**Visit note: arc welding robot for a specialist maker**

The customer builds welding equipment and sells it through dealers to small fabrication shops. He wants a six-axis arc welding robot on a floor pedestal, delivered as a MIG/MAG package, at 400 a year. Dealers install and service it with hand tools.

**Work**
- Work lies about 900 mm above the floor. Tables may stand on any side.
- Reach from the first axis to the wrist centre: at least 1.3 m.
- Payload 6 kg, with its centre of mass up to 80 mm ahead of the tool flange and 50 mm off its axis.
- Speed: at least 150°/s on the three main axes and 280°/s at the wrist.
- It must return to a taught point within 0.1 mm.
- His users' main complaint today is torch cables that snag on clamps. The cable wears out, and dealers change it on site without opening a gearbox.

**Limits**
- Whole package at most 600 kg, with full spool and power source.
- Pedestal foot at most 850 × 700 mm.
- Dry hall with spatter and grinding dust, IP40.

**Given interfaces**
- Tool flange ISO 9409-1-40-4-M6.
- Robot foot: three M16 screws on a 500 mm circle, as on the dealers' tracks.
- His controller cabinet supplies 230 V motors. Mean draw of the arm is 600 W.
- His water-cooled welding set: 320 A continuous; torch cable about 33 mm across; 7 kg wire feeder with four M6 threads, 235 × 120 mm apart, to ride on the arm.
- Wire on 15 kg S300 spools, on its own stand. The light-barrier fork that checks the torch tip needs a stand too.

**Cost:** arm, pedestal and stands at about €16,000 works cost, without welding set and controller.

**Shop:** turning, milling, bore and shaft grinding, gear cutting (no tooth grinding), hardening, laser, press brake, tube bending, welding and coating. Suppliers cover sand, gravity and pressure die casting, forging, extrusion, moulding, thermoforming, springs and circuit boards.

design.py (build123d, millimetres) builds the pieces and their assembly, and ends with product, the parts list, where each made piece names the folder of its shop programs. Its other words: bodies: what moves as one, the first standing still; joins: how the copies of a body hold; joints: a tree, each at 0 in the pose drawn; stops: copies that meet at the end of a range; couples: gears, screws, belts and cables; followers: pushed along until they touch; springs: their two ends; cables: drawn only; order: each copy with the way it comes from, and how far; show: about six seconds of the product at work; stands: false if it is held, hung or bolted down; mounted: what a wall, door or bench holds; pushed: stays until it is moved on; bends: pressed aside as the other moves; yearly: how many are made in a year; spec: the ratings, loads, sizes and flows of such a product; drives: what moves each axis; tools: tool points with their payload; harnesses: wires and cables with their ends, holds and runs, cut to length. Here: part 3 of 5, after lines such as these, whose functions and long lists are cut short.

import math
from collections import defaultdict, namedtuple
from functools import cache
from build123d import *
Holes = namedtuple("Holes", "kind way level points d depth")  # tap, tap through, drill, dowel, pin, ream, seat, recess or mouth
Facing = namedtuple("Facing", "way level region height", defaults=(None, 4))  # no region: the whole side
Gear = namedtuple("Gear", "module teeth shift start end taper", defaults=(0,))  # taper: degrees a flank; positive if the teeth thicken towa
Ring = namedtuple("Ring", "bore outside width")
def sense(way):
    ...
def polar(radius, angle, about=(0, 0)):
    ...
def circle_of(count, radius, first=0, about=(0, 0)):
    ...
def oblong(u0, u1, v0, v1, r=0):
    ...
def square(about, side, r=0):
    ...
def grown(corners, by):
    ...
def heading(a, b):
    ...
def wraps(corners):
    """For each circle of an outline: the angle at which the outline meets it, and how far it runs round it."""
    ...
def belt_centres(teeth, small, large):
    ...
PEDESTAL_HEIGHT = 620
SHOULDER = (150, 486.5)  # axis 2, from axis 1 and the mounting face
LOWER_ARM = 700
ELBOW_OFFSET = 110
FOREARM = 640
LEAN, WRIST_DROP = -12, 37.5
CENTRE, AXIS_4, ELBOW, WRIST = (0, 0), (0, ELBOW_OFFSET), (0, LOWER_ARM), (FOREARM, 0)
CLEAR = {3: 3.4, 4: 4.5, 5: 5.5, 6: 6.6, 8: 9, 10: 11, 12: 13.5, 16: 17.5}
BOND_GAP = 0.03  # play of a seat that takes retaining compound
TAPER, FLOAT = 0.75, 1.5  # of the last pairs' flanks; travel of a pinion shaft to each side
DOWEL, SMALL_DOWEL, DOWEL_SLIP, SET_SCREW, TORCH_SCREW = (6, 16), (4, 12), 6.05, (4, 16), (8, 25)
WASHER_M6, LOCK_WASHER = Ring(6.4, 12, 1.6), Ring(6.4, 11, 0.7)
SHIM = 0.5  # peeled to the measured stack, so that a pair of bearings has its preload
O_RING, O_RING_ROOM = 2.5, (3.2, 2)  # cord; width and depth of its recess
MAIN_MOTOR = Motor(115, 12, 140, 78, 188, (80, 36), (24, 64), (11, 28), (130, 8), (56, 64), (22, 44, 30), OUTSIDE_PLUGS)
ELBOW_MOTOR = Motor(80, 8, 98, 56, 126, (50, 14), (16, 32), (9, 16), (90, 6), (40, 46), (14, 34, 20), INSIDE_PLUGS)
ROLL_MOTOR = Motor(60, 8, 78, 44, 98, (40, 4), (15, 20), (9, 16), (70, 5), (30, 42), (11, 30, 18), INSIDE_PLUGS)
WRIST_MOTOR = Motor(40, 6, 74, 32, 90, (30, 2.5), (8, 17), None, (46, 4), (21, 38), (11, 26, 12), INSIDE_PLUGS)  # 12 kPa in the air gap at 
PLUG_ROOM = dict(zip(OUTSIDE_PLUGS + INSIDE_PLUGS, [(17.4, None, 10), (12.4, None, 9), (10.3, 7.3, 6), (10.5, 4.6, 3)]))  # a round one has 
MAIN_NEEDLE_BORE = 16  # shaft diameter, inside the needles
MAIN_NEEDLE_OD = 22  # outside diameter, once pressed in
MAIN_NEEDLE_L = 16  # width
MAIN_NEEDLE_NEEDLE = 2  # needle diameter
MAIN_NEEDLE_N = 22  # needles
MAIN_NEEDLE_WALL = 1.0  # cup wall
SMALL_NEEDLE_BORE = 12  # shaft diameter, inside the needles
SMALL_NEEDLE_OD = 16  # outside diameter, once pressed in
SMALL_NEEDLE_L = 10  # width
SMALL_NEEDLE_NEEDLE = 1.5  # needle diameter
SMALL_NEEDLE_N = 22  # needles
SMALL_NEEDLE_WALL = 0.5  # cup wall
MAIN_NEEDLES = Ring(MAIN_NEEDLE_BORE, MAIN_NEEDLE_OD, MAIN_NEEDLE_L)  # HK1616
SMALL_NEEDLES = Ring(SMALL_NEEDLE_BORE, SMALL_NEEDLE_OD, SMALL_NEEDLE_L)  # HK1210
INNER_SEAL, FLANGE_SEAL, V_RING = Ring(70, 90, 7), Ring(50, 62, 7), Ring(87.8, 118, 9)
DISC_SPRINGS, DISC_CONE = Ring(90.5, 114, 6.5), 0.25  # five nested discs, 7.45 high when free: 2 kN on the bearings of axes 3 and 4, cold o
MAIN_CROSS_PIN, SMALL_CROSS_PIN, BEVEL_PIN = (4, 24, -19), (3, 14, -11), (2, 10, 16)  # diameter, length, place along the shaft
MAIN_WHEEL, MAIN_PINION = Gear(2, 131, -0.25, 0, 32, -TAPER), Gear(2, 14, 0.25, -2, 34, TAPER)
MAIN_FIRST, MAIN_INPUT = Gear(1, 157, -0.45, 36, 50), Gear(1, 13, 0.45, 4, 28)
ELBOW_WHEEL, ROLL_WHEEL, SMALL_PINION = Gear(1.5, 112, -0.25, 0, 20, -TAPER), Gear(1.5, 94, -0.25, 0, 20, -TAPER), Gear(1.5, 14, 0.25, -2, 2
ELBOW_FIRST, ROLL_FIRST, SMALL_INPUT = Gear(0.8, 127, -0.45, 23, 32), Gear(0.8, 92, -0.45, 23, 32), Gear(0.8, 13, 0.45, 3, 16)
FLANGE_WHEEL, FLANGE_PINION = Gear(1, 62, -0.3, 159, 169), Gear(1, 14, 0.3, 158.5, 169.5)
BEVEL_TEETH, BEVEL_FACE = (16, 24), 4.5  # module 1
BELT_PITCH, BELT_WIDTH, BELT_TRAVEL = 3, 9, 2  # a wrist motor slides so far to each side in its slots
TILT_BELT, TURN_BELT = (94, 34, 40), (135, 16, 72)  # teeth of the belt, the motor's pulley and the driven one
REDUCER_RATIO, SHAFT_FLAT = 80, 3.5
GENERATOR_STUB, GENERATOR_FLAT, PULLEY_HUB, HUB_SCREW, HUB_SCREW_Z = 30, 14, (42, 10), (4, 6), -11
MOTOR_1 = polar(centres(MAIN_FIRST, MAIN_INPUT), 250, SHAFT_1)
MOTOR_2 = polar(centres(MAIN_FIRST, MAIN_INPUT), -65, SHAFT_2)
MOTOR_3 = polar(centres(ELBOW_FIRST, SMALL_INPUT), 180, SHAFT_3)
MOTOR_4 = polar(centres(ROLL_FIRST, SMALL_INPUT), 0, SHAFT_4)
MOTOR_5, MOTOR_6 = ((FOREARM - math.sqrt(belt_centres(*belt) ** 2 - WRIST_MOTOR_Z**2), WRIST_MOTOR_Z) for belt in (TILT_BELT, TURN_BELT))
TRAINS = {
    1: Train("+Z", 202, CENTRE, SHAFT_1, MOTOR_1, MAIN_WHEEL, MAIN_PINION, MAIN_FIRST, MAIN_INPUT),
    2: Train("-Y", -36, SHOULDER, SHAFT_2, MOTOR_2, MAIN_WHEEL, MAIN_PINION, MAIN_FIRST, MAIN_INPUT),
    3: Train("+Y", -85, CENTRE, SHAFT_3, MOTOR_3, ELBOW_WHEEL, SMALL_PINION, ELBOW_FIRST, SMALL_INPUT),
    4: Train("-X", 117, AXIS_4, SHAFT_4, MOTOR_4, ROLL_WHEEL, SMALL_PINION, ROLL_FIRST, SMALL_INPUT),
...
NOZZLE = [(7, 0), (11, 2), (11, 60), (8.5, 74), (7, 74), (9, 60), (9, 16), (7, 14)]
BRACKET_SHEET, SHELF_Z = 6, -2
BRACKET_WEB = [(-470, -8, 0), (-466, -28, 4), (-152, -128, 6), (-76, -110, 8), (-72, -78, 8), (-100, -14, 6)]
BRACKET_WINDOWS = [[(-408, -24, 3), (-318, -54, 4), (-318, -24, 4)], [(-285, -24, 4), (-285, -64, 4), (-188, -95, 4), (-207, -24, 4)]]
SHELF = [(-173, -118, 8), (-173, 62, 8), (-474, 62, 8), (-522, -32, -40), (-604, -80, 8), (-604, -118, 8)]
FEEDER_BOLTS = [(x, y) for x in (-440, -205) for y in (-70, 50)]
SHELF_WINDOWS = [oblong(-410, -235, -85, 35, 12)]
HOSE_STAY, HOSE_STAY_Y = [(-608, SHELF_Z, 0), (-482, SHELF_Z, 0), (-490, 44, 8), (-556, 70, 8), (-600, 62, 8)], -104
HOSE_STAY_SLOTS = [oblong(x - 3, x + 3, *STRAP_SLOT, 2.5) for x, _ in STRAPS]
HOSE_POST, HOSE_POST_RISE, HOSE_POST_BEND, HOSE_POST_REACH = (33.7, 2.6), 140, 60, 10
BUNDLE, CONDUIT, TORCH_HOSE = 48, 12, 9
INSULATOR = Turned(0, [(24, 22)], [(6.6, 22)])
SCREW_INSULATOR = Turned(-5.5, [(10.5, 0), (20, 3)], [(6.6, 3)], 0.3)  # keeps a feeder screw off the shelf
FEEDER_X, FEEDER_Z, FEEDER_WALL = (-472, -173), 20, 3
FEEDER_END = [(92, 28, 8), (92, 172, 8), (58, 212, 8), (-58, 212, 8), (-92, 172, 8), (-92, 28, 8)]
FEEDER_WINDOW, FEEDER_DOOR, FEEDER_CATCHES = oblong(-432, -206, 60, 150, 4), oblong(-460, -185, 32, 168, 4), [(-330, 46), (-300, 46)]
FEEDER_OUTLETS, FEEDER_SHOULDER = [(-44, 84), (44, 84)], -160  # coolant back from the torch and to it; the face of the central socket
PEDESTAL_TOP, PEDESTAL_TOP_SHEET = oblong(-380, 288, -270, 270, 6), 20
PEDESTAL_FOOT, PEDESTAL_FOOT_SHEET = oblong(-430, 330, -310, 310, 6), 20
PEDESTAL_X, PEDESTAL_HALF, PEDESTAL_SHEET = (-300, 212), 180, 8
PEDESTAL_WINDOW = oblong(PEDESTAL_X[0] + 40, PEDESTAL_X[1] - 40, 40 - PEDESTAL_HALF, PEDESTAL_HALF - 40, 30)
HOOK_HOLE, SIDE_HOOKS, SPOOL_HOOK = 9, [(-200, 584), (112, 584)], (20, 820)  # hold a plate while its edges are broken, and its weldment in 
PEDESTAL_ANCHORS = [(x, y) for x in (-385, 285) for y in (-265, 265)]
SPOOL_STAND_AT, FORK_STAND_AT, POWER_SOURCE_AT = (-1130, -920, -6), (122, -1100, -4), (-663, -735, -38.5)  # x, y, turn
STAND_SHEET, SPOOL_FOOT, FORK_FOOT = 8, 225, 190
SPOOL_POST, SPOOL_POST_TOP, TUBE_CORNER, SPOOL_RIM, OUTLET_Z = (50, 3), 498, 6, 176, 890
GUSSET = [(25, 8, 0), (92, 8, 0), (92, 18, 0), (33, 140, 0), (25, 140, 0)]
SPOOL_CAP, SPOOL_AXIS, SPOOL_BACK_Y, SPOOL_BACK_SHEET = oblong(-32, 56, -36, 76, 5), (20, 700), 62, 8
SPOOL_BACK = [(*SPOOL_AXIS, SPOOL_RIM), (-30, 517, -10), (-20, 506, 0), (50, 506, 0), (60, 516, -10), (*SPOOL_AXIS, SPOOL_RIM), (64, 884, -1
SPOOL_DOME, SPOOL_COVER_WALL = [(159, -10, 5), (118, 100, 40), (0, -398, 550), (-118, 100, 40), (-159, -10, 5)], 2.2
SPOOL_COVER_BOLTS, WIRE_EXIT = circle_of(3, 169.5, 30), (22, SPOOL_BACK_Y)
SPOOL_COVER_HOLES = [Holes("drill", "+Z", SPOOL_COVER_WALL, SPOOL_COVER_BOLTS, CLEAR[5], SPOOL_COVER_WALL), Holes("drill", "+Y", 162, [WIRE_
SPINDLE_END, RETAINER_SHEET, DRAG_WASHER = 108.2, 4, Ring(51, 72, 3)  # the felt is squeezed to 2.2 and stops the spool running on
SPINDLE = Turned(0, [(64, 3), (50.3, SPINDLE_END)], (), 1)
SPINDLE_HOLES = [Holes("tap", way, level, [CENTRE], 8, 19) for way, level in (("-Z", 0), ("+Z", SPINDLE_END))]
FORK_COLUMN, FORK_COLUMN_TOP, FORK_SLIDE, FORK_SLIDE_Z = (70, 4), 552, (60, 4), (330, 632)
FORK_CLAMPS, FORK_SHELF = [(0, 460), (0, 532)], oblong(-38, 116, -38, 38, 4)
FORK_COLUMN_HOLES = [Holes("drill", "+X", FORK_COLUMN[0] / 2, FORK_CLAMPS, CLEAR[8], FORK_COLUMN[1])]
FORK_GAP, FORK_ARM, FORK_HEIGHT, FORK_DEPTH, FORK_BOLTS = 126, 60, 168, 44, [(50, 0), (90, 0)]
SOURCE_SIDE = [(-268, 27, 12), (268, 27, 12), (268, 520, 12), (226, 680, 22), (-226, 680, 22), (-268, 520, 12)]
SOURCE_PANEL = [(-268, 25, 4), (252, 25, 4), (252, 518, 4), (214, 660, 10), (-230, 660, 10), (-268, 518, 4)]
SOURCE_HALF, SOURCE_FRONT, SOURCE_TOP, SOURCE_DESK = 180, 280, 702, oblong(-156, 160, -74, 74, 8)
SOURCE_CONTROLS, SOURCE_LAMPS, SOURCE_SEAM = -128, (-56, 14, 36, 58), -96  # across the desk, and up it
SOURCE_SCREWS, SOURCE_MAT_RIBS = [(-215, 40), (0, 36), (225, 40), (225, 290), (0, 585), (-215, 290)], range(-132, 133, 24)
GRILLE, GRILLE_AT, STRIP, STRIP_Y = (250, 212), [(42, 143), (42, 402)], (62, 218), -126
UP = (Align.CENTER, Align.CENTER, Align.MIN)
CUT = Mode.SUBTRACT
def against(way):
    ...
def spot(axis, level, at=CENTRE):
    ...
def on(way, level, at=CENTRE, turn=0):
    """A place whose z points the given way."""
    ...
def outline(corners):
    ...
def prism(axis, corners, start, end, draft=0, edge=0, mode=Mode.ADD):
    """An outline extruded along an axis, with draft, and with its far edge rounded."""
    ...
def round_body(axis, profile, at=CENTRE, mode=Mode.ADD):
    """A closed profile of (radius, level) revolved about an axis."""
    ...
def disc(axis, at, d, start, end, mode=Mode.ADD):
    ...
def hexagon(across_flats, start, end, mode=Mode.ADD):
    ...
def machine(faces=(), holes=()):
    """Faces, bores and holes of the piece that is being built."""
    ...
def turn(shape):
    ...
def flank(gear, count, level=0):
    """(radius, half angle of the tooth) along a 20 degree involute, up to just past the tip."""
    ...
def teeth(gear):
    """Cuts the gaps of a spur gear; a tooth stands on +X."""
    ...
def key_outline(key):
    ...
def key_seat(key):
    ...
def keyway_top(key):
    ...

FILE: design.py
# ================================================================ axles, gears and other turned pieces
def shaft(shape, key=None, holes=(), gear=None, faces=()):
    with BuildPart() as piece:
        turn(shape)
        machine([key_seat(key)] if key else faces, holes)
        if gear:
            teeth(gear)
    return piece.part


def wheel(shape, key, gear):
    with BuildPart() as piece:
        turn(shape)
        prism("Z", oblong(0, keyway_top(key), -key[0] / 2, key[0] / 2), shape.start, shape.outside[-1][1], mode=CUT)
        teeth(gear)
    return piece.part


def make_axle_1():
    return shaft(AXLE_1, MAIN_WHEEL_KEY, AXLE_1_HOLES)


def make_axle_2():
    return shaft(AXLE_2, MAIN_WHEEL_KEY, AXLE_2_HOLES)


def make_axle_3():
    return shaft(AXLE_3, SMALL_WHEEL_KEY, AXLE_3_HOLES)


def make_axle_4():
    return shaft(AXLE_4, SMALL_WHEEL_KEY, AXLE_4_HOLES)


def make_main_final_wheel():
    return wheel(MAIN_WHEEL_BLANK, MAIN_WHEEL_KEY, MAIN_WHEEL)


def make_elbow_final_wheel():
    return wheel(ELBOW_WHEEL_BLANK, SMALL_WHEEL_KEY, ELBOW_WHEEL)


def make_roll_final_wheel():
    return wheel(ROLL_WHEEL_BLANK, SMALL_WHEEL_KEY, ROLL_WHEEL)


def make_main_first_wheel():
    return wheel(MAIN_FIRST_BLANK, MAIN_FIRST_KEY, MAIN_FIRST)


def make_elbow_first_wheel():
    return wheel(ELBOW_FIRST_BLANK, SMALL_FIRST_KEY, ELBOW_FIRST)


def make_roll_first_wheel():
    return wheel(ROLL_FIRST_BLANK, SMALL_FIRST_KEY, ROLL_FIRST)


def make_main_pinion_shaft():
    return shaft(MAIN_SHAFT, MAIN_FIRST_KEY, gear=MAIN_PINION)


def make_small_pinion_shaft():
    return shaft(SMALL_SHAFT, SMALL_FIRST_KEY, gear=SMALL_PINION)


def make_main_motor_pinion():
    return shaft(MAIN_MOTOR_PINION, holes=MAIN_PINION_HOLES, gear=MAIN_INPUT)


def make_small_motor_pinion():
    return shaft(SMALL_MOTOR_PINION, holes=SMALL_PINION_HOLES, gear=SMALL_INPUT)


def make_flange_pinion():
    return shaft(FLANGE_PINION_BLANK, gear=FLANGE_PINION)


def make_tool_flange():
    return shaft(TOOL_FLANGE, holes=TOOL_FLANGE_HOLES, gear=FLANGE_WHEEL, faces=TOOL_FLANGE_FACES)


def make_cross_sleeve():
    return shaft(CROSS_SLEEVE)


def make_cross_shaft():
    with BuildPart() as piece:
        turn(CROSS_SHAFT)
        machine([CROSS_SHAFT_FLAT])
    return piece.part


def make_long_sleeve():
    return shaft(LONG_SLEEVE)


def make_long_shaft():
    return shaft(LONG_SHAFT, holes=LONG_SHAFT_HOLES)


def make_thrust_pad():
    return shaft(THRUST_PAD)


def make_torch_mount():
    return shaft(TORCH_MOUNT, holes=TORCH_MOUNT_HOLES)


def make_spring_plunger():
    return shaft(SPRING_PLUNGER)


def make_guide_tube():
    return shaft(GUIDE_TUBE)


def make_damper_pin():
    return shaft(DAMPER_PIN)


def make_foot_sleeve():
    return shaft(FOOT_SLEEVE)


def make_stop_pin():
    return shaft(STOP_PIN, holes=STOP_PIN_HOLES)


def make_insulator():
    return shaft(INSULATOR)


def make_screw_insulator():
    return shaft(SCREW_INSULATOR)


def coil(size):
    with BuildPart() as spring:
        Cylinder(size["outer"] / 2, size["fitted_length"], align=UP)
        Hole(size["outer"] / 2 - size["wire"])
    return spring.part


def make_preload_spring():
    return coil(SPRING)


def make_small_preload_spring():
    return coil(SMALL_SPRING)


# ================================================================ plates, tubes and the board
def plate(corners, thickness, holes=(), windows=()):
    """A flat piece on z = 0. holes: (diameter, places)."""
    with BuildPart() as piece:
        with BuildSketch():
            add(outline(corners))
            for window in windows:
                add(outline(window), mode=CUT)
            for d, places in holes:
                with Locations(*places):
                    Circle(d / 2, mode=CUT)
        extrude(amount=thickness, dir=(0, 0, 1))
    return piece.part


def moved(places, by):
    return [(u + by[0], v + by[1]) for u, v in places]

def make_bottom_plate():
    return plate(BOTTOM_PLATE, PLATE_SHEET, [(CLEAR[5], BOTTOM_BOLTS), (CLEAR[6], BASE_POSTS)])


def make_board_bracket():
    return plate(BOARD_BRACKET, PLATE_SHEET, [(3, moved(BOARD_BOLTS, BOARD_AT))])


def make_connector_plate():
    (u, v), (w, h) = POWER_SOCKET_AT, POWER_SOCKET_CUT
    holes = [(CLEAR[5], CONNECTOR_BOLTS), (4, moved(POWER_SOCKET_BOLTS, POWER_SOCKET_AT)), (20.4, [SIGNAL_SOCKET_AT])]
    holes += [(12.4, BRAKE_BUTTONS.values()), (3, moved(BATTERY_BOLTS, BATTERY_AT)), (6, [PLATE_EARTH_AT])]
    return plate(CONNECTOR_PLATE, CONNECTOR_SHEET, holes, [oblong(u - w / 2, u + w / 2, v - h / 2, v + h / 2, 2)])


def make_arm_cover():
    return plate([(*HAND_HOLE, ARM_COVER_D / 2)], 2, [(CLEAR[5], ARM_COVER_BOLTS)])


def make_measurement_board():
    return plate(oblong(-BOARD_SIZE[0] / 2, BOARD_SIZE[0] / 2, -BOARD_SIZE[1] / 2, BOARD_SIZE[1] / 2), 1.6, [(3.2, BOARD_BOLTS)])


def make_bracket_web():
    return plate(BRACKET_WEB, BRACKET_SHEET, [(CLEAR[8], BRACKET_BOLTS)], BRACKET_WINDOWS)


def make_bracket_shelf():
    return plate(SHELF, BRACKET_SHEET, [(CLEAR[10], FEEDER_BOLTS)], SHELF_WINDOWS)


def make_hose_stay():
    return plate(HOSE_STAY, BRACKET_SHEET, windows=HOSE_STAY_SLOTS)


def make_post_foot():
    return plate([(*HOSE_POST_AT, 21), *((*at, 12) for at in HOSE_POST_BOLTS)], STAND_SHEET, [(CLEAR[8], HOSE_POST_BOLTS)])


def make_hose_post():
    d, wall = HOSE_POST
    with BuildPart() as post:
        with BuildLine(Plane.XZ):
            rise = Line(CENTRE, (0, HOSE_POST_RISE))
            bend = JernArc(rise @ 1, rise % 1, HOSE_POST_BEND, 90)
            Line(bend @ 1, bend @ 1 + (bend % 1) * HOSE_POST_REACH)
        with BuildSketch():
            Circle(d / 2)
            Circle(d / 2 - wall, mode=CUT)
        sweep()
    return post.part


def make_pedestal_top():
    return plate(PEDESTAL_TOP, PEDESTAL_TOP_SHEET, [(CLEAR[16] + 0.5, BASE_BOLTS), (200, [CENTRE])])


def make_pedestal_foot():
    return plate(PEDESTAL_FOOT, PEDESTAL_FOOT_SHEET, [(22, PEDESTAL_ANCHORS)], [PEDESTAL_WINDOW])


def make_pedestal_side():
    return plate(oblong(*PEDESTAL_X, PEDESTAL_FOOT_SHEET, PEDESTAL_HEIGHT - PEDESTAL_TOP_SHEET), PEDESTAL_SHEET, [(HOOK_HOLE, SIDE_HOOKS)])


def make_pedestal_end():
    half = PEDESTAL_HALF - PEDESTAL_SHEET
    return plate(oblong(-half, half, PEDESTAL_FOOT_SHEET, PEDESTAL_HEIGHT - PEDESTAL_TOP_SHEET), PEDESTAL_SHEET)


def stand_foot(side):
    return plate(square(CENTRE, side, 4), STAND_SHEET, [(CLEAR[12], [c[:2] for c in square(CENTRE, side - 44)] + [CENTRE])])


def make_spool_foot():
    return stand_foot(SPOOL_FOOT)


def make_fork_foot():
    return stand_foot(FORK_FOOT)


def make_gusset():
    return plate(GUSSET, STAND_SHEET)


def make_post_cap():
    return plate(SPOOL_CAP, STAND_SHEET)


def make_spool_back():
    return plate(SPOOL_BACK, SPOOL_BACK_SHEET, [(CLEAR[8], [SPOOL_AXIS]), (HOOK_HOLE, [SPOOL_HOOK]), (5, moved(SPOOL_COVER_BOLTS, SPOOL_AXIS))])


def make_outlet_tab():
    return plate(oblong(SPOOL_AXIS[0] - 26, SPOOL_AXIS[0] + 26, -24, SPOOL_BACK_Y), STAND_SHEET, [(16, [(SPOOL_AXIS[0], 0)])])


def make_spool_retainer():
    return plate([(*CENTRE, DRAG_WASHER.outside / 2)], RETAINER_SHEET, [(CLEAR[8], [CENTRE])])


def make_spindle():
    return shaft(SPINDLE, holes=SPINDLE_HOLES)


def make_fork_shelf():
    return plate(FORK_SHELF, STAND_SHEET, [(CLEAR[6], FORK_BOLTS)])


def box_tube(section, start, end, holes=()):
    side, wall = section
    with BuildPart() as tube:
        with BuildSketch(Plane.XY.offset(start)):
            RectangleRounded(side, side, TUBE_CORNER)
            RectangleRounded(side - 2 * wall, side - 2 * wall, TUBE_CORNER - wall, mode=CUT)
        extrude(amount=end - start)
        machine(holes=holes)
    return tube.part


def make_spool_post():
    return box_tube(SPOOL_POST, STAND_SHEET, SPOOL_POST_TOP)


def make_fork_column():
    return box_tube(FORK_COLUMN, STAND_SHEET, FORK_COLUMN_TOP, FORK_COLUMN_HOLES)


def make_fork_slide():
    return box_tube(FORK_SLIDE, *FORK_SLIDE_Z)


def spool_dome(inset):
    """The crowned drum of the spool cover, so far inside its outer skin."""
    with BuildPart() as dome:
        with BuildSketch(Plane.XZ):
            add(outline(grown(SPOOL_DOME, -inset)))
            Rectangle(SPOOL_RIM, SPOOL_RIM, align=Align.MIN, mode=Mode.INTERSECT)
        revolve(axis=Axis.Z)
    return dome.part


def make_spool_cover():
    with BuildPart() as cover:
        add(spool_dome(0))
        disc("Z", CENTRE, 2 * SPOOL_RIM, 0, SPOOL_COVER_WALL)
        add(spool_dome(SPOOL_COVER_WALL), mode=CUT)
        machine(holes=SPOOL_COVER_HOLES)
    return cover.part


# ================================================================ bought parts
def cap_screw(d, length):
    """ISO 4762"""
    head, key = {3: (5.5, 2.5), 4: (7, 3), 5: (8.5, 4), 6: (10, 5), 8: (13, 6), 10: (16, 8)}[d]
    with BuildPart() as screw:
        round_body("Z", [(0, -length), (d / 2, -length), (d / 2, 0), (head / 2, 0), (head / 2, 0.9 * d), (head / 2 - 0.09 * d, d), (0, d)])
        hexagon(key, 0.45 * d, d, CUT)
    return screw.part


def button_screw(d, length):
    """ISO 7380"""
    with BuildPart() as screw:
        round_body("Z", [(0, -length), (d / 2, -length), (d / 2, 0), (0.95 * d, 0), (0.95 * d, 0.08 * d), (0.86 * d, 0.22 * d), (0.4 * d, 0.55 * d), (0, 0.55 * d)])
        hexagon(0.6 * d, 0.2 * d, d, CUT)
    return screw.part


def hex_bolt(d, length):
    """ISO 4017"""
    flats, head = {8: (13, 5.3), 16: (24, 10)}[d]
    with BuildPart() as bolt:
        hexagon(flats, 0, head)
        disc("Z", CENTRE, d, -length, 0)
    return bolt.part


def nut(d, flats, height):
    with BuildPart() as piece:
        hexagon(flats, 0, height)
        Hole(d / 2)
    return piece.part


def revolved(profile):
    with BuildPart() as piece:
        round_body("Z", profile)
    return piece.part


def ring(size):
    return revolved([(size.bore / 2, 0), (size.outside / 2, 0), (size.outside / 2, size.width), (size.bore / 2, size.width)])


def shim(size):
    """It bears on the outer ring only."""
    return ring(Ring(size.outside - 0.3 * (size.outside - size.bore), size.outside - 0.2, SHIM))


def axle_shim(size):
    """It bears on the inner ring only."""
    return ring(Ring(size.bore + 0.2, size.bore + 8, SHIM))


def make_disc_springs():
    r, out, height = DISC_SPRINGS.bore / 2, DISC_SPRINGS.outside / 2, DISC_SPRINGS.width
    return revolved([(r, 0), (r + 1, 0), (out, DISC_CONE), (out, height), (out - 1, height), (r, height - DISC_CONE)])


def o_ring(bore):
    with BuildPart() as piece:
        Torus((bore + O_RING) / 2, O_RING / 2)
    return piece.part


def set_screw(d, length):
    """ISO 4026"""
    with BuildPart() as screw:
        disc("Z", CENTRE, d, -length, 0)
        hexagon(d / 2, -0.6 * d, 0, CUT)
    return screw.part


def pin(size):
    r, length, lead = size[0] / 2, size[1], size[0] / 10
    return revolved([(0, 0), (r - lead, 0), (r, lead), (r, length - lead), (r - lead, length), (0, length)])


def make_blanking_plug():
    r = KEY_HOLE / 2 + 0.09
    return revolved([(0, 0), (r - 1, 0), (r - 1, -7), (r - 0.4, -7), (r, -6), (r, 0), (r + 2, 0), (r + 1.5, 1.5), (0, 1.5)])


def make_oil_plug():
    with BuildPart() as plug:
        round_body("Z", [(0, -12), (6, -12), (6, 0), (8.5, 0), (8.5, 4.5), (0, 4.5)])
        hexagon(6, -3, 4.5, CUT)
    return plug.part


def standoff(size):
    d, flats, height, stud = size
    with BuildPart() as piece:
        hexagon(flats, 0, height)
        disc("Z", CENTRE, d, -stud, 0)
        disc("Z", CENTRE, d, height - 8, height, CUT)
    return piece.part


def parallel_key(key):
    with BuildPart() as piece:
        prism("X", key_outline(key), key_seat(key).level, key_seat(key).level + key[1])
    return piece.part


def bearing_ring(size, outer):
    mid, w = (size.bore + size.outside) / 4, size.width
    ball, gap = min((size.outside - size.bore) / 8, 0.3 * w), 0.1
    row = [(mid - ball * 0.7, w / 2 - ball), (mid + ball / 2, w / 2 - ball), (mid + ball, w / 2 - ball / 2)]
    if outer:
        half = [(size.outside / 2, 0), (mid + ball * 0.7, 0), (mid + ball * 0.7, w / 2 - ball * 0.8 - gap), (mid + ball + gap, w / 2 - ball / 2)]
    else:
        half = [(size.bore / 2, 0), (mid - ball * 0.7, 0), *row]
    return revolved(half + [(r, w - z) for r, z in half[::-1]])


def make_main_needle_cup():
    with BuildPart() as cup:
        Cylinder(MAIN_NEEDLE_OD / 2, MAIN_NEEDLE_L)
        fillet(cup.edges().filter_by(GeomType.CIRCLE), 0.8 * MAIN_NEEDLE_WALL)  # drawn and rolled over
        Cylinder(MAIN_NEEDLE_OD / 2 - MAIN_NEEDLE_WALL, MAIN_NEEDLE_L - 2 * MAIN_NEEDLE_WALL, mode=Mode.SUBTRACT)
        Cylinder(MAIN_NEEDLE_BORE / 2 + 0.2 * MAIN_NEEDLE_NEEDLE, MAIN_NEEDLE_L, mode=Mode.SUBTRACT)  # the lips keep the cage in
    return Pos(0, 0, MAIN_NEEDLE_L / 2) * cup.part


def make_main_needle_needles():
    middle, room = (MAIN_NEEDLE_BORE + MAIN_NEEDLE_NEEDLE) / 2, MAIN_NEEDLE_L - 2 * MAIN_NEEDLE_WALL
    with BuildPart() as needles:
        Cylinder(middle + 0.25 * MAIN_NEEDLE_NEEDLE, room - 0.2)  # the cage
        Cylinder(middle - 0.2 * MAIN_NEEDLE_NEEDLE, room, mode=Mode.SUBTRACT)
        with PolarLocations(middle, MAIN_NEEDLE_N):
            Cylinder(MAIN_NEEDLE_NEEDLE / 2 - 0.01, room - 0.4 * MAIN_NEEDLE_NEEDLE - 0.6)
    return Pos(0, 0, MAIN_NEEDLE_L / 2) * needles.part


def make_small_needle_cup():
    with BuildPart() as cup:
        Cylinder(SMALL_NEEDLE_OD / 2, SMALL_NEEDLE_L)
        fillet(cup.edges().filter_by(GeomType.CIRCLE), 0.8 * SMALL_NEEDLE_WALL)  # drawn and rolled over
        Cylinder(SMALL_NEEDLE_OD / 2 - SMALL_NEEDLE_WALL, SMALL_NEEDLE_L - 2 * SMALL_NEEDLE_WALL, mode=Mode.SUBTRACT)
        Cylinder(SMALL_NEEDLE_BORE / 2 + 0.2 * SMALL_NEEDLE_NEEDLE, SMALL_NEEDLE_L, mode=Mode.SUBTRACT)  # the lips keep the cage in
    return Pos(0, 0, SMALL_NEEDLE_L / 2) * cup.part


def make_small_needle_needles():
    middle, room = (SMALL_NEEDLE_BORE + SMALL_NEEDLE_NEEDLE) / 2, SMALL_NEEDLE_L - 2 * SMALL_NEEDLE_WALL
    with BuildPart() as needles:
        Cylinder(middle + 0.25 * SMALL_NEEDLE_NEEDLE, room - 0.2)  # the cage
        Cylinder(middle - 0.2 * SMALL_NEEDLE_NEEDLE, room, mode=Mode.SUBTRACT)
        with PolarLocations(middle, SMALL_NEEDLE_N):
            Cylinder(SMALL_NEEDLE_NEEDLE / 2 - 0.01, room - 0.4 * SMALL_NEEDLE_NEEDLE - 0.6)
    return Pos(0, 0, SMALL_NEEDLE_L / 2) * needles.part


def lip_seal(size):
    r, out, w = size.bore / 2, size.outside / 2 + 0.15, size.width
    return revolved([(r + 1, 0), (out, 0), (out, w), (out - 1.6, w), (out - 1.6, 1.6), (r + 2.6, 1.6), (r + 2.6, 0.8 * w), (r + 0.8, 0.8 * w), (r - 0.4, 0.65 * w), (r - 0.4, 0.55 * w)])


def make_v_ring():
    r, out, w = V_RING.bore / 2, V_RING.outside / 2, V_RING.width
    return revolved([(r, 0), (out, 0), (out, 4), (out - 6, 4.5), (out, w - 0.6), (out - 0.5, w), (r + 5, 5.5), (r, 5.5)])


def end_cap(size):
    r, w = size[0] / 2 + 0.15, size[1]
    return revolved([(0, 0), (r - 1, 0), (r, -1), (r, -w), (r - 2, -w), (r - 2, -2), (0, -2)])


def rotor_profile(motor, gap=0.0):
    """Shaft, magnets, brake disc and resolver, from the flange backward."""
    r, drum, end = motor.shaft[0] / 2, motor.rotor[0] / 2, motor.flange + 6 + motor.rotor[1]
    line = [(r + gap / 8, -motor.shaft[1])]
    for radius, start, stop in ((drum, motor.flange + 6, end), (0.38 * motor.side, motor.body - 14, motor.body - 10), (0.28 * motor.cap, motor.body + 2, motor.body + 9)):
        line += [(r + gap / 8, start - gap / 2), (radius + gap, start - gap / 2), (radius + gap, stop + gap / 2), (r + gap / 8, stop + gap / 2)]
    return [(0, -motor.shaft[1]), *line[:-1], (0, line[-1][1])]


def motor_sockets(motor):
    """The mouths of the power and the resolver socket, under the connection box."""
    out, width, height = motor.box
    return [(plug, (motor.side / 2 + out / 2, side * width / 4, motor.length - height)) for plug, side in zip(motor.plugs, (-1, 1))]


def socket_room(plug, place):
    length, width, depth = PLUG_ROOM[plug]
    with Locations(place):
        if width:
            Box(width, length, depth, align=UP, mode=CUT)
        else:
            Cylinder(length / 2, depth, align=UP, mode=CUT)
            Cylinder(length / 2 - 2, depth, align=UP)


def motor_case(motor):
    circle, screw = motor.bolts
    corners = [c[:2] for c in square(CENTRE, motor.side)]
    with BuildPart() as case:
        prism("Z", square(CENTRE, motor.side, 0.13 * motor.side), 0, motor.body, edge=2)
        for at in corners:
            disc("Z", at, 2 * math.hypot(*at) - circle + 2 * screw, motor.flange, motor.body, CUT)
        prism("Z", [(*CENTRE, motor.cap / 2)], motor.body, motor.length, edge=3)
        out, width, height = motor.box
        prism("Z", oblong(0, motor.side / 2 + out, -width / 2, width / 2, 2), motor.length - height, motor.length - 1)
        disc("Z", CENTRE, motor.nose[0], -motor.nose[1], 0)
        for at in circle_of(4, circle / 2, 45):
            disc("Z", at, CLEAR[screw] if motor.socket else screw, 0, motor.flange, CUT)
        if motor is ROLL_MOTOR:  # its O-ring lies in the flange
            add(ring(Ring(motor.nose[0], motor.nose[0] + 2 * O_RING_ROOM[0], O_RING_ROOM[1])), mode=CUT)
        for plug, at in motor_sockets(motor):
            socket_room(plug, Pos(*at))
        round_body("Z", rotor_profile(motor, 0.4), mode=CUT)
    return case.part


def motor_rotor(motor, cross_pin=None):
    with BuildPart() as rotor:
        round_body("Z", rotor_profile(motor))
        if motor.socket:
            disc("Z", CENTRE, motor.socket[0], -motor.shaft[1], motor.socket[1] - motor.shaft[1], CUT)
            disc("X", (0, -motor.shaft[1] - cross_pin[2]), cross_pin[0], -motor.shaft[0], motor.shaft[0], CUT)
        else:
            prism("Z", oblong(SHAFT_FLAT, 5, -4, 4), -motor.shaft[1], 12 - motor.shaft[1], mode=CUT)
    return rotor.part


def pulley_radius(count):
    return count * BELT_PITCH / (2 * math.pi) - 0.38


def pulley(count, bore, hub=0, flanged=False):
    """HTD 3M; an 8 mm bore has a flat, and one with a hub has a set screw."""
    r = pulley_radius(count)
    with BuildPart() as piece:
        with BuildSketch():
            Circle(r)
            with PolarLocations(r - 0.3, count):
                Circle(0.95, mode=CUT)
        extrude(amount=6, both=True)
        for z in (-6, 5) * flanged:
            disc("Z", CENTRE, 2 * r + 4, z, z + 1)
        if hub:
            disc("Z", CENTRE, 10.4, -6 - hub, -6)
            disc("X", CENTRE, SET_SCREW[0], 0, r + 1, CUT)
        with BuildSketch():
            Circle((bore + BOND_GAP) / 2)
            if bore == 8:
                split(bisect_by=Plane.YZ.offset(SHAFT_FLAT + BOND_GAP / 2), keep=Keep.BOTTOM)
        extrude(amount=10, both=True, mode=CUT)
    return piece.part


def make_tilt_pulley():
    """A set screw in its hub bears on the flat of the wave generator's stub."""
    (d, length), face = PULLEY_HUB, -6
    with BuildPart() as piece:
        add(pulley(TILT_BELT[2], GENERATOR_STUB))
        disc("Z", CENTRE, d, face - length, face)
        disc("Z", CENTRE, GENERATOR_STUB + BOND_GAP, face - length, face, CUT)
        disc("X", (0, HUB_SCREW_Z), HUB_SCREW[0], 0, d, CUT)
    return piece.part


def belt(counts):
    """Round the driven pulley at the origin and the motor's on +X; teeth are drawn on the free spans only"""
    path = [(0, 0, pulley_radius(counts[2])), (belt_centres(*counts), 0, pulley_radius(counts[1]))]
    ends = [[polar(c[2], start + sweep * f, c) for f in (0, 1)] for c, (start, sweep) in zip(path, wraps(path))]
    spans = [(ends[0][1], ends[1][0]), (ends[1][1], ends[0][0])]
    with BuildPart() as piece:
        with BuildSketch():
            add(outline(grown(path, 1.2)))
            add(outline(path), mode=CUT)
            with Locations(*[polar(s, heading(a, b), a) for a, b in spans for s in range(9, int(math.dist(a, b)) - 7, BELT_PITCH)]):
                Circle(0.9)
        extrude(amount=BELT_WIDTH / 2, both=True)
    return piece.part


def bevel_gear(count, mate, back, cross_pin=None):
    """Straight bevel gear of module 1 with its apex at the origin; a tooth stands on +X."""
    cone, reach = math.atan2(count, mate), math.hypot(count, mate) / 2
    virtual = Gear(1, count / math.cos(cone), -0.06, 0, 0)
    pitch, inner = virtual.teeth / 2, 1 - BEVEL_FACE / reach
    on_cone = lambda height, k=1: (k * (count / 2 + height * math.cos(cone)), k * (mate / 2 - height * math.sin(cone)))
    root, side = flank(virtual, 5)
    half = [polar(r, 180 / virtual.teeth - a) for r, a in [(root - 0.01, side[0][1]), *side]]
    gap = [*half, (half[-1][0] + 0.6, 0), *[(u, -v) for u, v in half[::-1]]]
    with BuildPart(mode=Mode.PRIVATE) as cutter:
        loft([Face(Wire.make_polygon([(on_cone(u - pitch, k)[0], k * v, on_cone(u - pitch, k)[1]) for u, v in gap])) for k in (inner - 0.05, 1.05)], ruled=True)
    with BuildPart() as gear:
        heel, toe = on_cone(-2), on_cone(-1.8, inner)
        round_body("Z", [(3, toe[1]), toe, on_cone(0.9, inner), on_cone(0.9), heel, (5.2, heel[1]), (5.2, back), (3, back)])
        add([Rot(0, 0, (k + 0.5) * 360 / count) * cutter.part for k in range(count)], mode=CUT)
        if cross_pin:
            disc("X", (0, cross_pin[2]), cross_pin[0], -6, 6, CUT)
    return gear.part


def make_reducer_case():
    with BuildPart() as case:
        round_body("Z", [(36.1, 2), (45, 2), (45, REDUCER.width), (15.1, REDUCER.width), (15.1, 22.1), (27, 22.1), (27, 10.1), (36.1, 10.1), (38.1, 6)])
        for at in REDUCER_BOLTS:
            disc("Z", at, 4, REDUCER.width - 9, REDUCER.width, CUT)
    return case.part


def make_reducer_output():
    with BuildPart() as output:
        round_body("Z", [(10, 0), (36, 0), (36, 2), (38, 6), (36, 10), (26.5, 10), (26.5, 21), (25.5, 21), (25.5, 10), (10, 10)])
        for at in OUTPUT_BOLTS:
            disc("Z", at, 4, 0, 9, CUT)
    return output.part


def make_wave_generator():
    r = GENERATOR_STUB / 2
    with BuildPart() as generator:
        round_body("Z", [(10.5, 10.1), (r, 10.1), (r, 13), (25.4, 13), (25.4, 22), (r, 22), (r, 61.5), (r - 0.5, 62), (10.5, 62)])
        prism("Z", oblong(GENERATOR_FLAT, r + 1, -8, 8), 41, 51, mode=CUT)
    return generator.part


def make_grommet():
    r, out, w = GROMMET.bore / 2, GROMMET.outside / 2 + 0.5, GROMMET.width
    return revolved([(r + 2, 0), (out, 0), (out, w), (r + 2, w), (r, w - 3), (r, 3)])


def make_battery():
    length, width, height = BATTERY_SIZE
    with BuildPart() as pack:
        prism("Z", oblong(-length / 2, length / 2, -width / 2, width / 2, 3), 0, height, edge=2)
        prism("Z", [(*at, 6) for at in BATTERY_BOLTS], 0, 3)
        for at in BATTERY_BOLTS:
            disc("Z", at, CLEAR[3], 0, 3, CUT)
    return pack.part


def make_power_socket():
    w, h = (size / 2 for size in POWER_SOCKET_CUT)
    with BuildPart() as socket:
        prism("Z", oblong(-w - 15.5, w + 15.5, -h - 4, h + 4, 3), 0, 8)
        prism("Z", oblong(-w - 2, w + 2, -h - 3, h + 3, 4), 8, 28, edge=2)
        prism("Z", oblong(1 - w, w - 1, 1 - h, h - 1, 2), 0, -14)
        for at in POWER_SOCKET_BOLTS:
            disc("Z", at, CLEAR[4], 0, 8, CUT)
    return socket.part


def make_torch_neck():
    with BuildPart() as neck:
        with BuildLine(Plane.XZ):
            straight = Line((NECK_START, 0), (NECK_BEND, 0))
            bend = JernArc(straight @ 1, straight % 1, NECK_BEND_RADIUS, -NECK_ANGLE)
            Line(bend @ 1, bend @ 1 + (bend % 1) * (NECK_END + NOZZLE[-1][1]))
        with BuildSketch(Plane.YZ.offset(NECK_START)):
            Circle(NECK_D / 2)
        sweep()
        round_body("X", [(0, NECK_START), (15, NECK_START), (15, NECK_START + 18), (11, NECK_START + 22), (11, NECK_START + 40), (0, NECK_START + 40)])
    return neck.part


def make_torch_body():
    level, middle = TORCH_FLAT
    with BuildPart() as body:
        round_body("Z", TORCH_BODY)
        machine([Facing("+X", level, oblong(-8, 8, middle - 4.1, middle + 4.1))], [Holes("drill", "-Z", 232, TORCH_DOWEL, DOWEL_SLIP, 9)])
    return body.part


def make_swivel_nut():
    """Its hexagon stands clear of the case, for a spanner."""
    with BuildPart() as piece:
        hexagon(*SWIVEL_HEXAGON)
        disc("Z", CENTRE, 20, *SWIVEL_HEXAGON[1:], CUT)
        round_body("Z", SWIVEL_NUT)
    return piece.part


def make_swivel_case():
    """Its flat stands 2 off the tilt housing, which keeps it from turning round."""
    with BuildPart() as case:
        round_body("X", SWIVEL_CASE)
        prism("Z", [(119.5, 0, 7)], 22, 56, edge=3)
        machine([Facing("+Y", SWIVEL_FLAT)])
    return case.part


def make_wrist_connector():
    angle, distance, end = CONNECTOR_FACET
    facet = lambda level: [(*polar(side, angle + 90, polar(out, angle)), 0) for out, side in ((level, -25), (30, -25), (30, 25), (level, 25))]
    with BuildPart(mode=Mode.PRIVATE) as mouth:
        round_body("X", BELL_MOUTH)
        machine([Facing("+Y", SWIVEL_FLAT - 2)])
        prism("X", facet(distance - 1.5), 0, end + 2, mode=CUT)
    with BuildPart() as shell:
        round_body("X", WRIST_CONNECTOR)
        add(mouth.part, mode=CUT)
        machine([Facing("+Y", SWIVEL_FLAT)])
        prism("X", facet(distance), 0, end, mode=CUT)
    return shell.part


def make_feeder_connector():
    """The union nut is fluted for the hand."""
    radius, length = FEEDER_CONNECTOR[3]
    bore, floor = FEEDER_CONNECTOR[-2]
    with BuildPart() as connector:
        with Locations(*water_tails()):
            Cylinder(WATER_TAIL[0] / 2, WATER_TAIL[1], align=UP)
        disc("Z", CENTRE, 2 * bore, floor, 2 * WATER_TAIL_ROOT, CUT)
        round_body("Z", FEEDER_CONNECTOR)
        with PolarLocations(radius + 2, 12):
            Cylinder(3, length + 1, align=UP, mode=CUT)
        disc("Z", CENTRE, CENTRAL_THREAD[0], 0, CENTRAL_THREAD[2] + 1, CUT)
    return connector.part


def water_tails():
    """On the feeder connector: the return points to the near coupling, the supply upward."""
    return [Pos(0, 0, WATER_TAIL_ROOT) * Rot(0, 0, turn) * Rot(0, 180 - WATER_TAIL_LEAN, 0) for turn in (heading(AXIS_4, FEEDER_OUTLETS[0]), 90)]


def make_hose_clamp():
    """Its weld foot stands on x = 0."""
    middle = (-BUNDLE / 2 - 8, 0)
    with BuildPart() as clamp:
        disc("Y", middle, BUNDLE + 7, -12, 12)
        disc("X", CENTRE, HOSE_POST[0] + 6, -8, 0)
        prism("Y", oblong(middle[0] - 4, middle[0] + 4, 20, 42, 2), -12, 12)
        disc("X", (0, 35), 10, middle[0] - 10, middle[0] + 10)
        disc("Y", middle, BUNDLE - 0.5, -25, 25, CUT)
    return clamp.part


def make_feeder_case():
    (x0, x1), wall = FEEDER_X, FEEDER_WALL
    with BuildPart() as case:
        prism("X", FEEDER_END, x0, x1)
        prism("X", grown(FEEDER_END, -wall), x0 + wall, x1 - wall, mode=CUT)
        prism("Y", grown(FEEDER_DOOR, 1.5), -101, -99, mode=CUT)
        prism("Y", FEEDER_DOOR, -99, -100)
        prism("Y", FEEDER_WINDOW, -101, -96, mode=CUT)
        for at in FEEDER_BOLTS:
            disc("Z", at, 16, FEEDER_Z, FEEDER_Z + 16)
            disc("Z", at, 6, FEEDER_Z, FEEDER_Z + 14, CUT)
        disc("X", AXIS_4, 48, x1, FEEDER_SHOULDER)
        disc("X", AXIS_4, CENTRAL_THREAD[0], FEEDER_SHOULDER, FEEDER_SHOULDER + CENTRAL_THREAD[2])
    return case.part


def make_feeder_window():
    return plate(FEEDER_WINDOW, FEEDER_WALL)


def make_feed_head():
    """Roll plate with its wire guides, tension knobs and geared motor."""
    floor = FEEDER_Z + FEEDER_WALL
    with BuildPart() as head:
        prism("Y", oblong(-420, -220, floor, 170, 6), 8, 30)
        prism("Y", oblong(-365, -275, 40, 130, 12), 30, 88)
        disc("X", (60, 105), 54, -462, -365)
        for x, length in ((-400, 36), (-320, 22), (-240, 36)):
            prism("Y", oblong(x - length / 2, x + length / 2, ELBOW_OFFSET - 9, ELBOW_OFFSET + 9, 2), 8, -12)
        for x in (-398, -242):
            round_body("Z", [(0, 118), (4, 118), (4, 146), (10, 148), (10, 180), (8, 182), (0, 182)], (x, -3))
    return head.part


def make_source_case():
    with BuildPart() as case:
        for side in (-1, 1):
            prism("Y", SOURCE_SIDE, 0, side * SOURCE_HALF, edge=6)
        prism("Z", oblong(-170, 170, -150, 150, 12), SOURCE_TOP + 1, SOURCE_TOP - 5, mode=CUT)
        for y in SOURCE_MAT_RIBS:
            prism("Z", oblong(-158, 158, y - 4, y + 4), SOURCE_TOP - 5, SOURCE_TOP - 3)
        for y, z in GRILLE_AT:
            prism("X", oblong(y - GRILLE[0] / 2, y + GRILLE[0] / 2, z - GRILLE[1] / 2, z + GRILLE[1] / 2, 4), SOURCE_FRONT, SOURCE_FRONT - 8, mode=CUT)
        for x, y, _ in oblong(-245, 262, -158, 158):
            disc("Z", (x, y), 26, 0, 17)
    return case.part


def make_source_panel():
    return plate(SOURCE_PANEL, 2, [(5, SOURCE_SCREWS)])


def make_source_desk():
    with BuildPart() as desk:
        add(plate(SOURCE_DESK, 3))
        prism("Z", oblong(SOURCE_SEAM - 1, SOURCE_SEAM + 1, -80, 80), 3, 1.5, mode=CUT)
    return desk.part


def make_source_grille():
    w, h = GRILLE
    columns, rows = 3, 5
    du, dv = (w - 7) / columns, (h - 7) / rows
    cells = [oblong(7 - w / 2 + i * du, (i + 1) * du - w / 2, 7 - h / 2 + j * dv, (j + 1) * dv - h / 2, 4) for i in range(columns) for j in range(rows)]
    return plate(oblong(-w / 2, w / 2, -h / 2, h / 2, 4), 3, windows=cells)


def make_source_handle():
    with BuildPart() as handle:
        with BuildSketch(Plane.YZ):
            with BuildLine():
                ThreePointArc((-172, 8), (0, 46), (172, 8))
                Polyline((172, 8), (172, 0), (118, 0), (112, 14))
                ThreePointArc((112, 14), (0, 31), (-112, 14))
                Polyline((-112, 14), (-118, 0), (-172, 0), (-172, 8))
            make_face()
        extrude(amount=16, both=True)
    return handle.part


def make_filler_neck():
    with BuildPart() as neck:
        prism("Z", [(0, 0, 27)], 0, 62, edge=20)
        disc("Y", (0, 34), 50, 0, 42)
    return neck.part


def make_sensor_fork():
    r, arm = FORK_GAP / 2, FORK_ARM
    left = 30 - arm
    middle, low = left + arm + r, 38 + r
    with BuildPart() as fork:
        corners = [(left + 2, 2, 2), (middle + r + arm - 112, 112, 112), (middle + r + arm - 2, FORK_HEIGHT - 2, 2), (left + 2, FORK_HEIGHT - 2, 2)]
        prism("Y", corners, -FORK_DEPTH / 2, FORK_DEPTH / 2)
        prism("Y", [(middle, low, r), (middle, FORK_HEIGHT + 1, r)], -FORK_DEPTH, FORK_DEPTH, mode=CUT)
        round_body("Z", [(0, 30), (4, 30), (4, 72), (0, 84)], (middle, 0))
        for at in FORK_BOLTS:
            disc("Z", at, 6, 0, 14, CUT)
    return fork.part


# ================================================================ where each copy sits, what holds it, and when it is fitted
MOUNT = Pos(0, 0, PEDESTAL_HEIGHT)
ARM = MOUNT * Pos(spot("Y", 0, SHOULDER)) * Rot(0, LEAN, 0)
UPPER = ARM * Pos(0, 0, LOWER_ARM) * Rot(0, -LEAN, 0)
FORE = UPPER * Pos(0, 0, ELBOW_OFFSET)
TILT = FORE * Pos(FOREARM, 0, 0) * Rot(0, WRIST_DROP, 0)
SPOOL_STAND, FORK_STAND, SOURCE = (Pos(x, y, 0) * Rot(0, 0, angle) for x, y, angle in (SPOOL_STAND_AT, FORK_STAND_AT, POWER_SOURCE_AT))
LINKS = ["base", "frame", "lower arm", "elbow", "forearm", "wrist", "flange"]
AXES = {1: MOUNT, 2: ARM * on("+Y", -65), 3: UPPER * on("+Y", -75), 4: FORE * on("+X", 105), 5: FORE * on("+Y", 66, WRIST), 6: TILT * on("+X", 165)}
PLACES, BODIES, SCREWS = defaultdict(list), defaultdict(list, {link: [] for link in LINKS}), {}
JOINS, JOINTS, COUPLES, SPRINGS, BENDS, ORDER = [], [], [], [], [], []


def point(frame, *at):
    return [round(c, 4) for c in (frame * Pos(*at)).position]


def direction(frame, *way):
    return [round(c, 6) for c in (frame * Pos(*way)).position - frame.position]


def copy(piece, body, place):
    PLACES[piece].append(place)
    BODIES[body].append(f"{piece}-{len(PLACES[piece])}")
    return BODIES[body][-1]


def step(steps, names, side, travel):
    """The copies come from where the z of "side" points."""
    steps.append({"put": names, "from": direction(side, 0, 0, 1), "travel": travel})


def fit(steps, piece, body, place, travel=60, side=None, **joins):
    name = copy(piece, body, place)
    step(steps, [name], side or place, travel)
    JOINS.extend([name, other, how] for how, others in joins.items() for other in ([others] if isinstance(others, str) else others))
    return name


def fit_all(steps, piece, body, places, travel=40, press=None):
    names = [copy(piece, body, place) for place in places]
    step(steps, names, places[0], travel)
    JOINS.extend([name, press, "press"] for name in names if press)
    return names


def fit_group(steps, name, group, side, travel):
    steps.append({"group": name, "steps": group})
    step(steps, ["@" + name], side, travel)


def screws(steps, d, length, body, frame, way, level, places, head="Cap", path=None, locked=False):
    piece = f"{head} screw M{d}x{length}" + " with thread lock" * locked
    SCREWS[piece] = f"{dict(Cap='ISO4762', Button='ISO7380', Hexagon='ISO4017')[head]} M{d}x{length}"
    names = fit_all(steps, piece, body, [frame * on(way, level, at) for at in places], length + 12)
    if path:
        steps[-1] = {"put": names, "path": path}

def bearing(steps, piece, fixed, moving, place, side, housing, journal, travel=60, seat="press"):
    """The housing is warmed and the journal chilled, so that no pressing force goes through the balls. A ring without housing or journal is a push fit."""
    outer, inner = copy(f"{piece} outer ring", fixed, place), copy(f"{piece} {'rollers' if 'needle' in piece else 'inner ring'}", moving, place)
    step(steps, [outer, inner], side, travel)
    JOINS.extend([[outer, housing, seat]] * bool(housing) + [[inner, journal, "press"]] * bool(journal))


def dowels(steps, body, frame, way, level, places, holder):
    fit_all(steps, "Dowel", body, [frame * on(way, level - sense(way) * DOWEL[1] / 2, at) for at in places], 20, holder)


def cross_pin(steps, piece, size, body, shaft, hub):
    fit(steps, piece, body, shaft * on("-X", size[1] / 2, (0, size[2])), 30, press=hub)


def dampers(steps, body, places, holder):
    for place in places:
        group = []
        core = fit(group, "Damper pin", body, place, press=holder)
        fit(group, "Damper", body, place, 50, place * on("-Z", 0), press=core)
        fit_group(steps, core.lower(), group, place, 40)


def earth_screw(steps, body, frame, way, level, at):
    level += sense(way) * RING_TERMINAL
    fit(steps, "Toothed lock washer", body, frame * on(way, level, at), 20)
    screws(steps, 6, 8, body, frame, way, level + sense(way) * LOCK_WASHER.width, [at], "Button")


def hinge(name, parent, child, place, **more):
    JOINTS.append({"name": name, "type": "hinge", "on": parent, "moves": child, "at": point(place, 0, 0, 0), "axis": direction(place, 0, 0, 1), **more})


def in_mesh(angle, gear, at, mate, mate_at):
    """The angle at which the mate has a gap for the gear's tooth."""
    line = heading(at, mate_at)
    return line + 180 + 180 / mate.teeth + (line - angle) * gear.teeth / mate.teeth


def gearbox(steps, axis, frame, housing, body, axle_body, wheels, seats, cover, angle=0):
    """Two spur stages between a motor and a hollow axle, in oil (axis 4 in grease); the cover sits on flange sealant.
    seats: bearings and seals of the housing and of the cover, and what lies on the axle under the cover's bearing, along the axle."""
    train, size = TRAINS[axis], "Main" if axis < 3 else "Small"
    at = lambda s, uv, turn=0, flip=False: frame * on(against(train.way) if flip else train.way, train.level + sense(train.way) * s, uv, turn)
    open_way, joint, head, bolts, pins, screw = cover
    side, inside = frame * on(open_way, 0), frame * on(against(open_way), 0)
    shaft_body, rotor_body, axle = f"shaft {axis}", f"rotor {axis}", f"Axle {axis}-1"
    blank, needle = (MAIN_SHAFT, MAIN_NEEDLES) if axis < 3 else (SMALL_SHAFT, SMALL_NEEDLES)
    lid, on_axle = [], []
    lid_name = fit(lid, f"Gear cover {axis}", body, frame)
    for stage, holder, way, rings in ((steps, housing, side, seats[0]), (lid, lid_name, inside, seats[1])):
        for piece, s in rings:
            if "seal" in piece:
                fit(stage, piece, body, at(s, train.axle, flip=s > 0), 110, way, press=holder)
            elif stage is steps and axis < 3:
                on_axle.append((piece, at(s, train.axle)))
            else:
                bearing(stage, piece, body, axle_body, at(s, train.axle), way, holder, None if axis < 3 else axle, 100)
        if (stage is lid) == (open_way == train.way):
            seat = at(blank.outside[-1][1] + 3, train.shaft)
            spring = fit(stage, "Preload spring" if axis < 3 else "Small preload spring", body, seat, 100, way)
            SPRINGS.append({"copy": spring, "from": [body, point(seat, 0, 0, SPRING["fitted_length"])], "to": [body, point(seat, 0, 0, 0)]})
            fit(stage, "Spring plunger", body, at(blank.outside[-1][1], train.shaft), 100, way)
            start = blank.outside[-1][1] - needle.width - (2 if axis < 3 else 1)
        else:
            fit(stage, "Thrust pad", body, at(blank.start - FLOAT, train.shaft, flip=True), 100, way, press=holder)
            start = -4 - needle.width
        bearing(stage, f"{size} needle bearing", body, shaft_body, at(start, train.shaft), way, holder, None, 100)

    shaft_angle = in_mesh(angle, train.wheel, train.axle, train.pinion, train.shaft)
    groups, names = {}, {}
    for name, moves, place, parts in (
        (shaft_body, shaft_body, at(0, train.shaft, shaft_angle), (f"{size} pinion shaft", f"{size} first wheel key", f"{wheels} first wheel")),
        (f"axle {axis}", axle_body, at(0, train.axle, angle), (f"Axle {axis}", f"{size} final wheel key", f"{wheels} final wheel")),
    ):
        groups[name] = []
        core = fit(groups[name], parts[0], moves, place)
        fit(groups[name], parts[1], moves, place, 20, place * on("+X", 0))
        names[moves] = core, fit(groups[name], parts[2], moves, place, 110, press=core)  # shrunk on warm
    for piece, place in on_axle:  # pressed on at the bench; its outer ring then slides into the frame
        bearing(groups[f"axle {axis}"], piece, body, axle_body, place, inside, None, axle)
    if axis == 1:  # the first wheel reaches in between final wheel and bearing, so both shafts go in together, in mesh
        pair = []
        fit_group(pair, "axle 1", groups["axle 1"], side, 10)
        fit_group(pair, shaft_body, groups[shaft_body], at(0, train.shaft, heading(train.axle, train.shaft)) * on("+X", 0), 80)
        groups = {"gears 1": pair}
    for name in list(groups)[:: -1 if open_way == train.way else 1]:
        fit_group(steps, name, groups[name], side, 130)
    for piece, s in seats[2]:
        fit(steps, piece, axle_body, at(s, train.axle), 80, side)
    dowels(steps, body, frame, open_way, joint, pins, housing)
    fit_group(steps, f"gear cover {axis}", lid, side, 100)
    screws(steps, *screw, body, frame, open_way, head, bolts)

    motor, name, way = DRIVES[axis][:3]
    place, drive = motor_place(axis), []
    phase = in_mesh(shaft_angle, train.first, train.shaft, train.input, train.motor)
    parts = [copy(f"{name} motor", body, place), copy(f"{name} motor rotor", rotor_body, frame * on(way, MOTOR_SEAT[axis], train.motor, phase))]
    step(drive, parts, place, 10)
    tip = frame * on(against(way), MOTOR_SEAT[axis] - sense(way) * motor.shaft[1], train.motor, phase)
    pinion = fit(drive, f"{size} motor pinion", rotor_body, tip, 40, press=parts[1])  # chilled
    cross_pin(drive, f"{size} cross pin", MAIN_CROSS_PIN if axis < 3 else SMALL_CROSS_PIN, rotor_body, tip, [parts[1], pinion])
    along = "+" + train.way[1]
    hinge(shaft_body, body, shaft_body, frame * on(along, train.level, train.shaft))
    hinge(rotor_body, body, rotor_body, frame * on(along, MOTOR_SEAT[axis], train.motor))
    ratio = train.wheel.teeth / train.pinion.teeth * (1 if LINKS[axis] == body else -1)
    COUPLES.append({"follows": shaft_body, "drive": f"axis {axis}", "ratio": ratio, "between": [names[shaft_body][0], names[axle_body][1]]})
    COUPLES.append({"follows": rotor_body, "drive": shaft_body, "ratio": -train.first.teeth / train.input.teeth, "between": [pinion, names[shaft_body][1]]})
    return drive


# axis: motor, its name, the way its back points, its copy's number, N m rated and peak at the joint, degrees a second
DRIVES = {
    1: (MAIN_MOTOR, "Main", "+Z", 1, 600, 1500, 180),
    2: (MAIN_MOTOR, "Main", "+Y", 2, 600, 1500, 180),
    3: (ELBOW_MOTOR, "Elbow", "+Y", 1, 175, 450, 180),
    4: (ROLL_MOTOR, "Roll", "-X", 1, 55, 140, 320),
    5: (WRIST_MOTOR, "Wrist", "-Y", 1, 22, 56, 400),  # 0.32 N m x 94 at 73%; 6275 of the motor's 6500 rpm
    6: (WRIST_MOTOR, "Wrist", "-Y", 2, 8, 16, 460),  # 0.32 N m x 30 at 84%
}


def motor_place(axis):
    frame, at, turn = {1: (MOUNT, MOTOR_1, 90), 2: (MOUNT, MOTOR_2, 90), 3: (UPPER, MOTOR_3, 90), 4: (UPPER, MOTOR_4, 0), 5: (FORE, MOTOR_5, 270), 6: (FORE, MOTOR_6, 270)}[axis]
    return frame * on(DRIVES[axis][2], MOTOR_SEAT[axis], at, turn)


def motor_copies(axis):
    return [f"{DRIVES[axis][1]} motor{part}-{DRIVES[axis][3]}" for part in ("", " rotor")]


def build_pedestal():
    """MAG fillet welds."""
    foot = fit(ORDER, "Pedestal foot", "base", Location())
    ends = [fit(ORDER, "Pedestal end", "base", on("+X", x), side=MOUNT, weld=foot) for x in (PEDESTAL_X[0] + 10, PEDESTAL_X[1] - 10 - PEDESTAL_SHEET)]
    sides = [fit(ORDER, "Pedestal side", "base", on("-Y", y), side=on(way, 0), weld=[foot, *ends]) for way, y in (("+Y", PEDESTAL_HALF), ("-Y", PEDESTAL_SHEET - PEDESTAL_HALF))]
    fit(ORDER, "Pedestal top", "base", Pos(0, 0, PEDESTAL_HEIGHT - PEDESTAL_TOP_SHEET), weld=ends + sides)
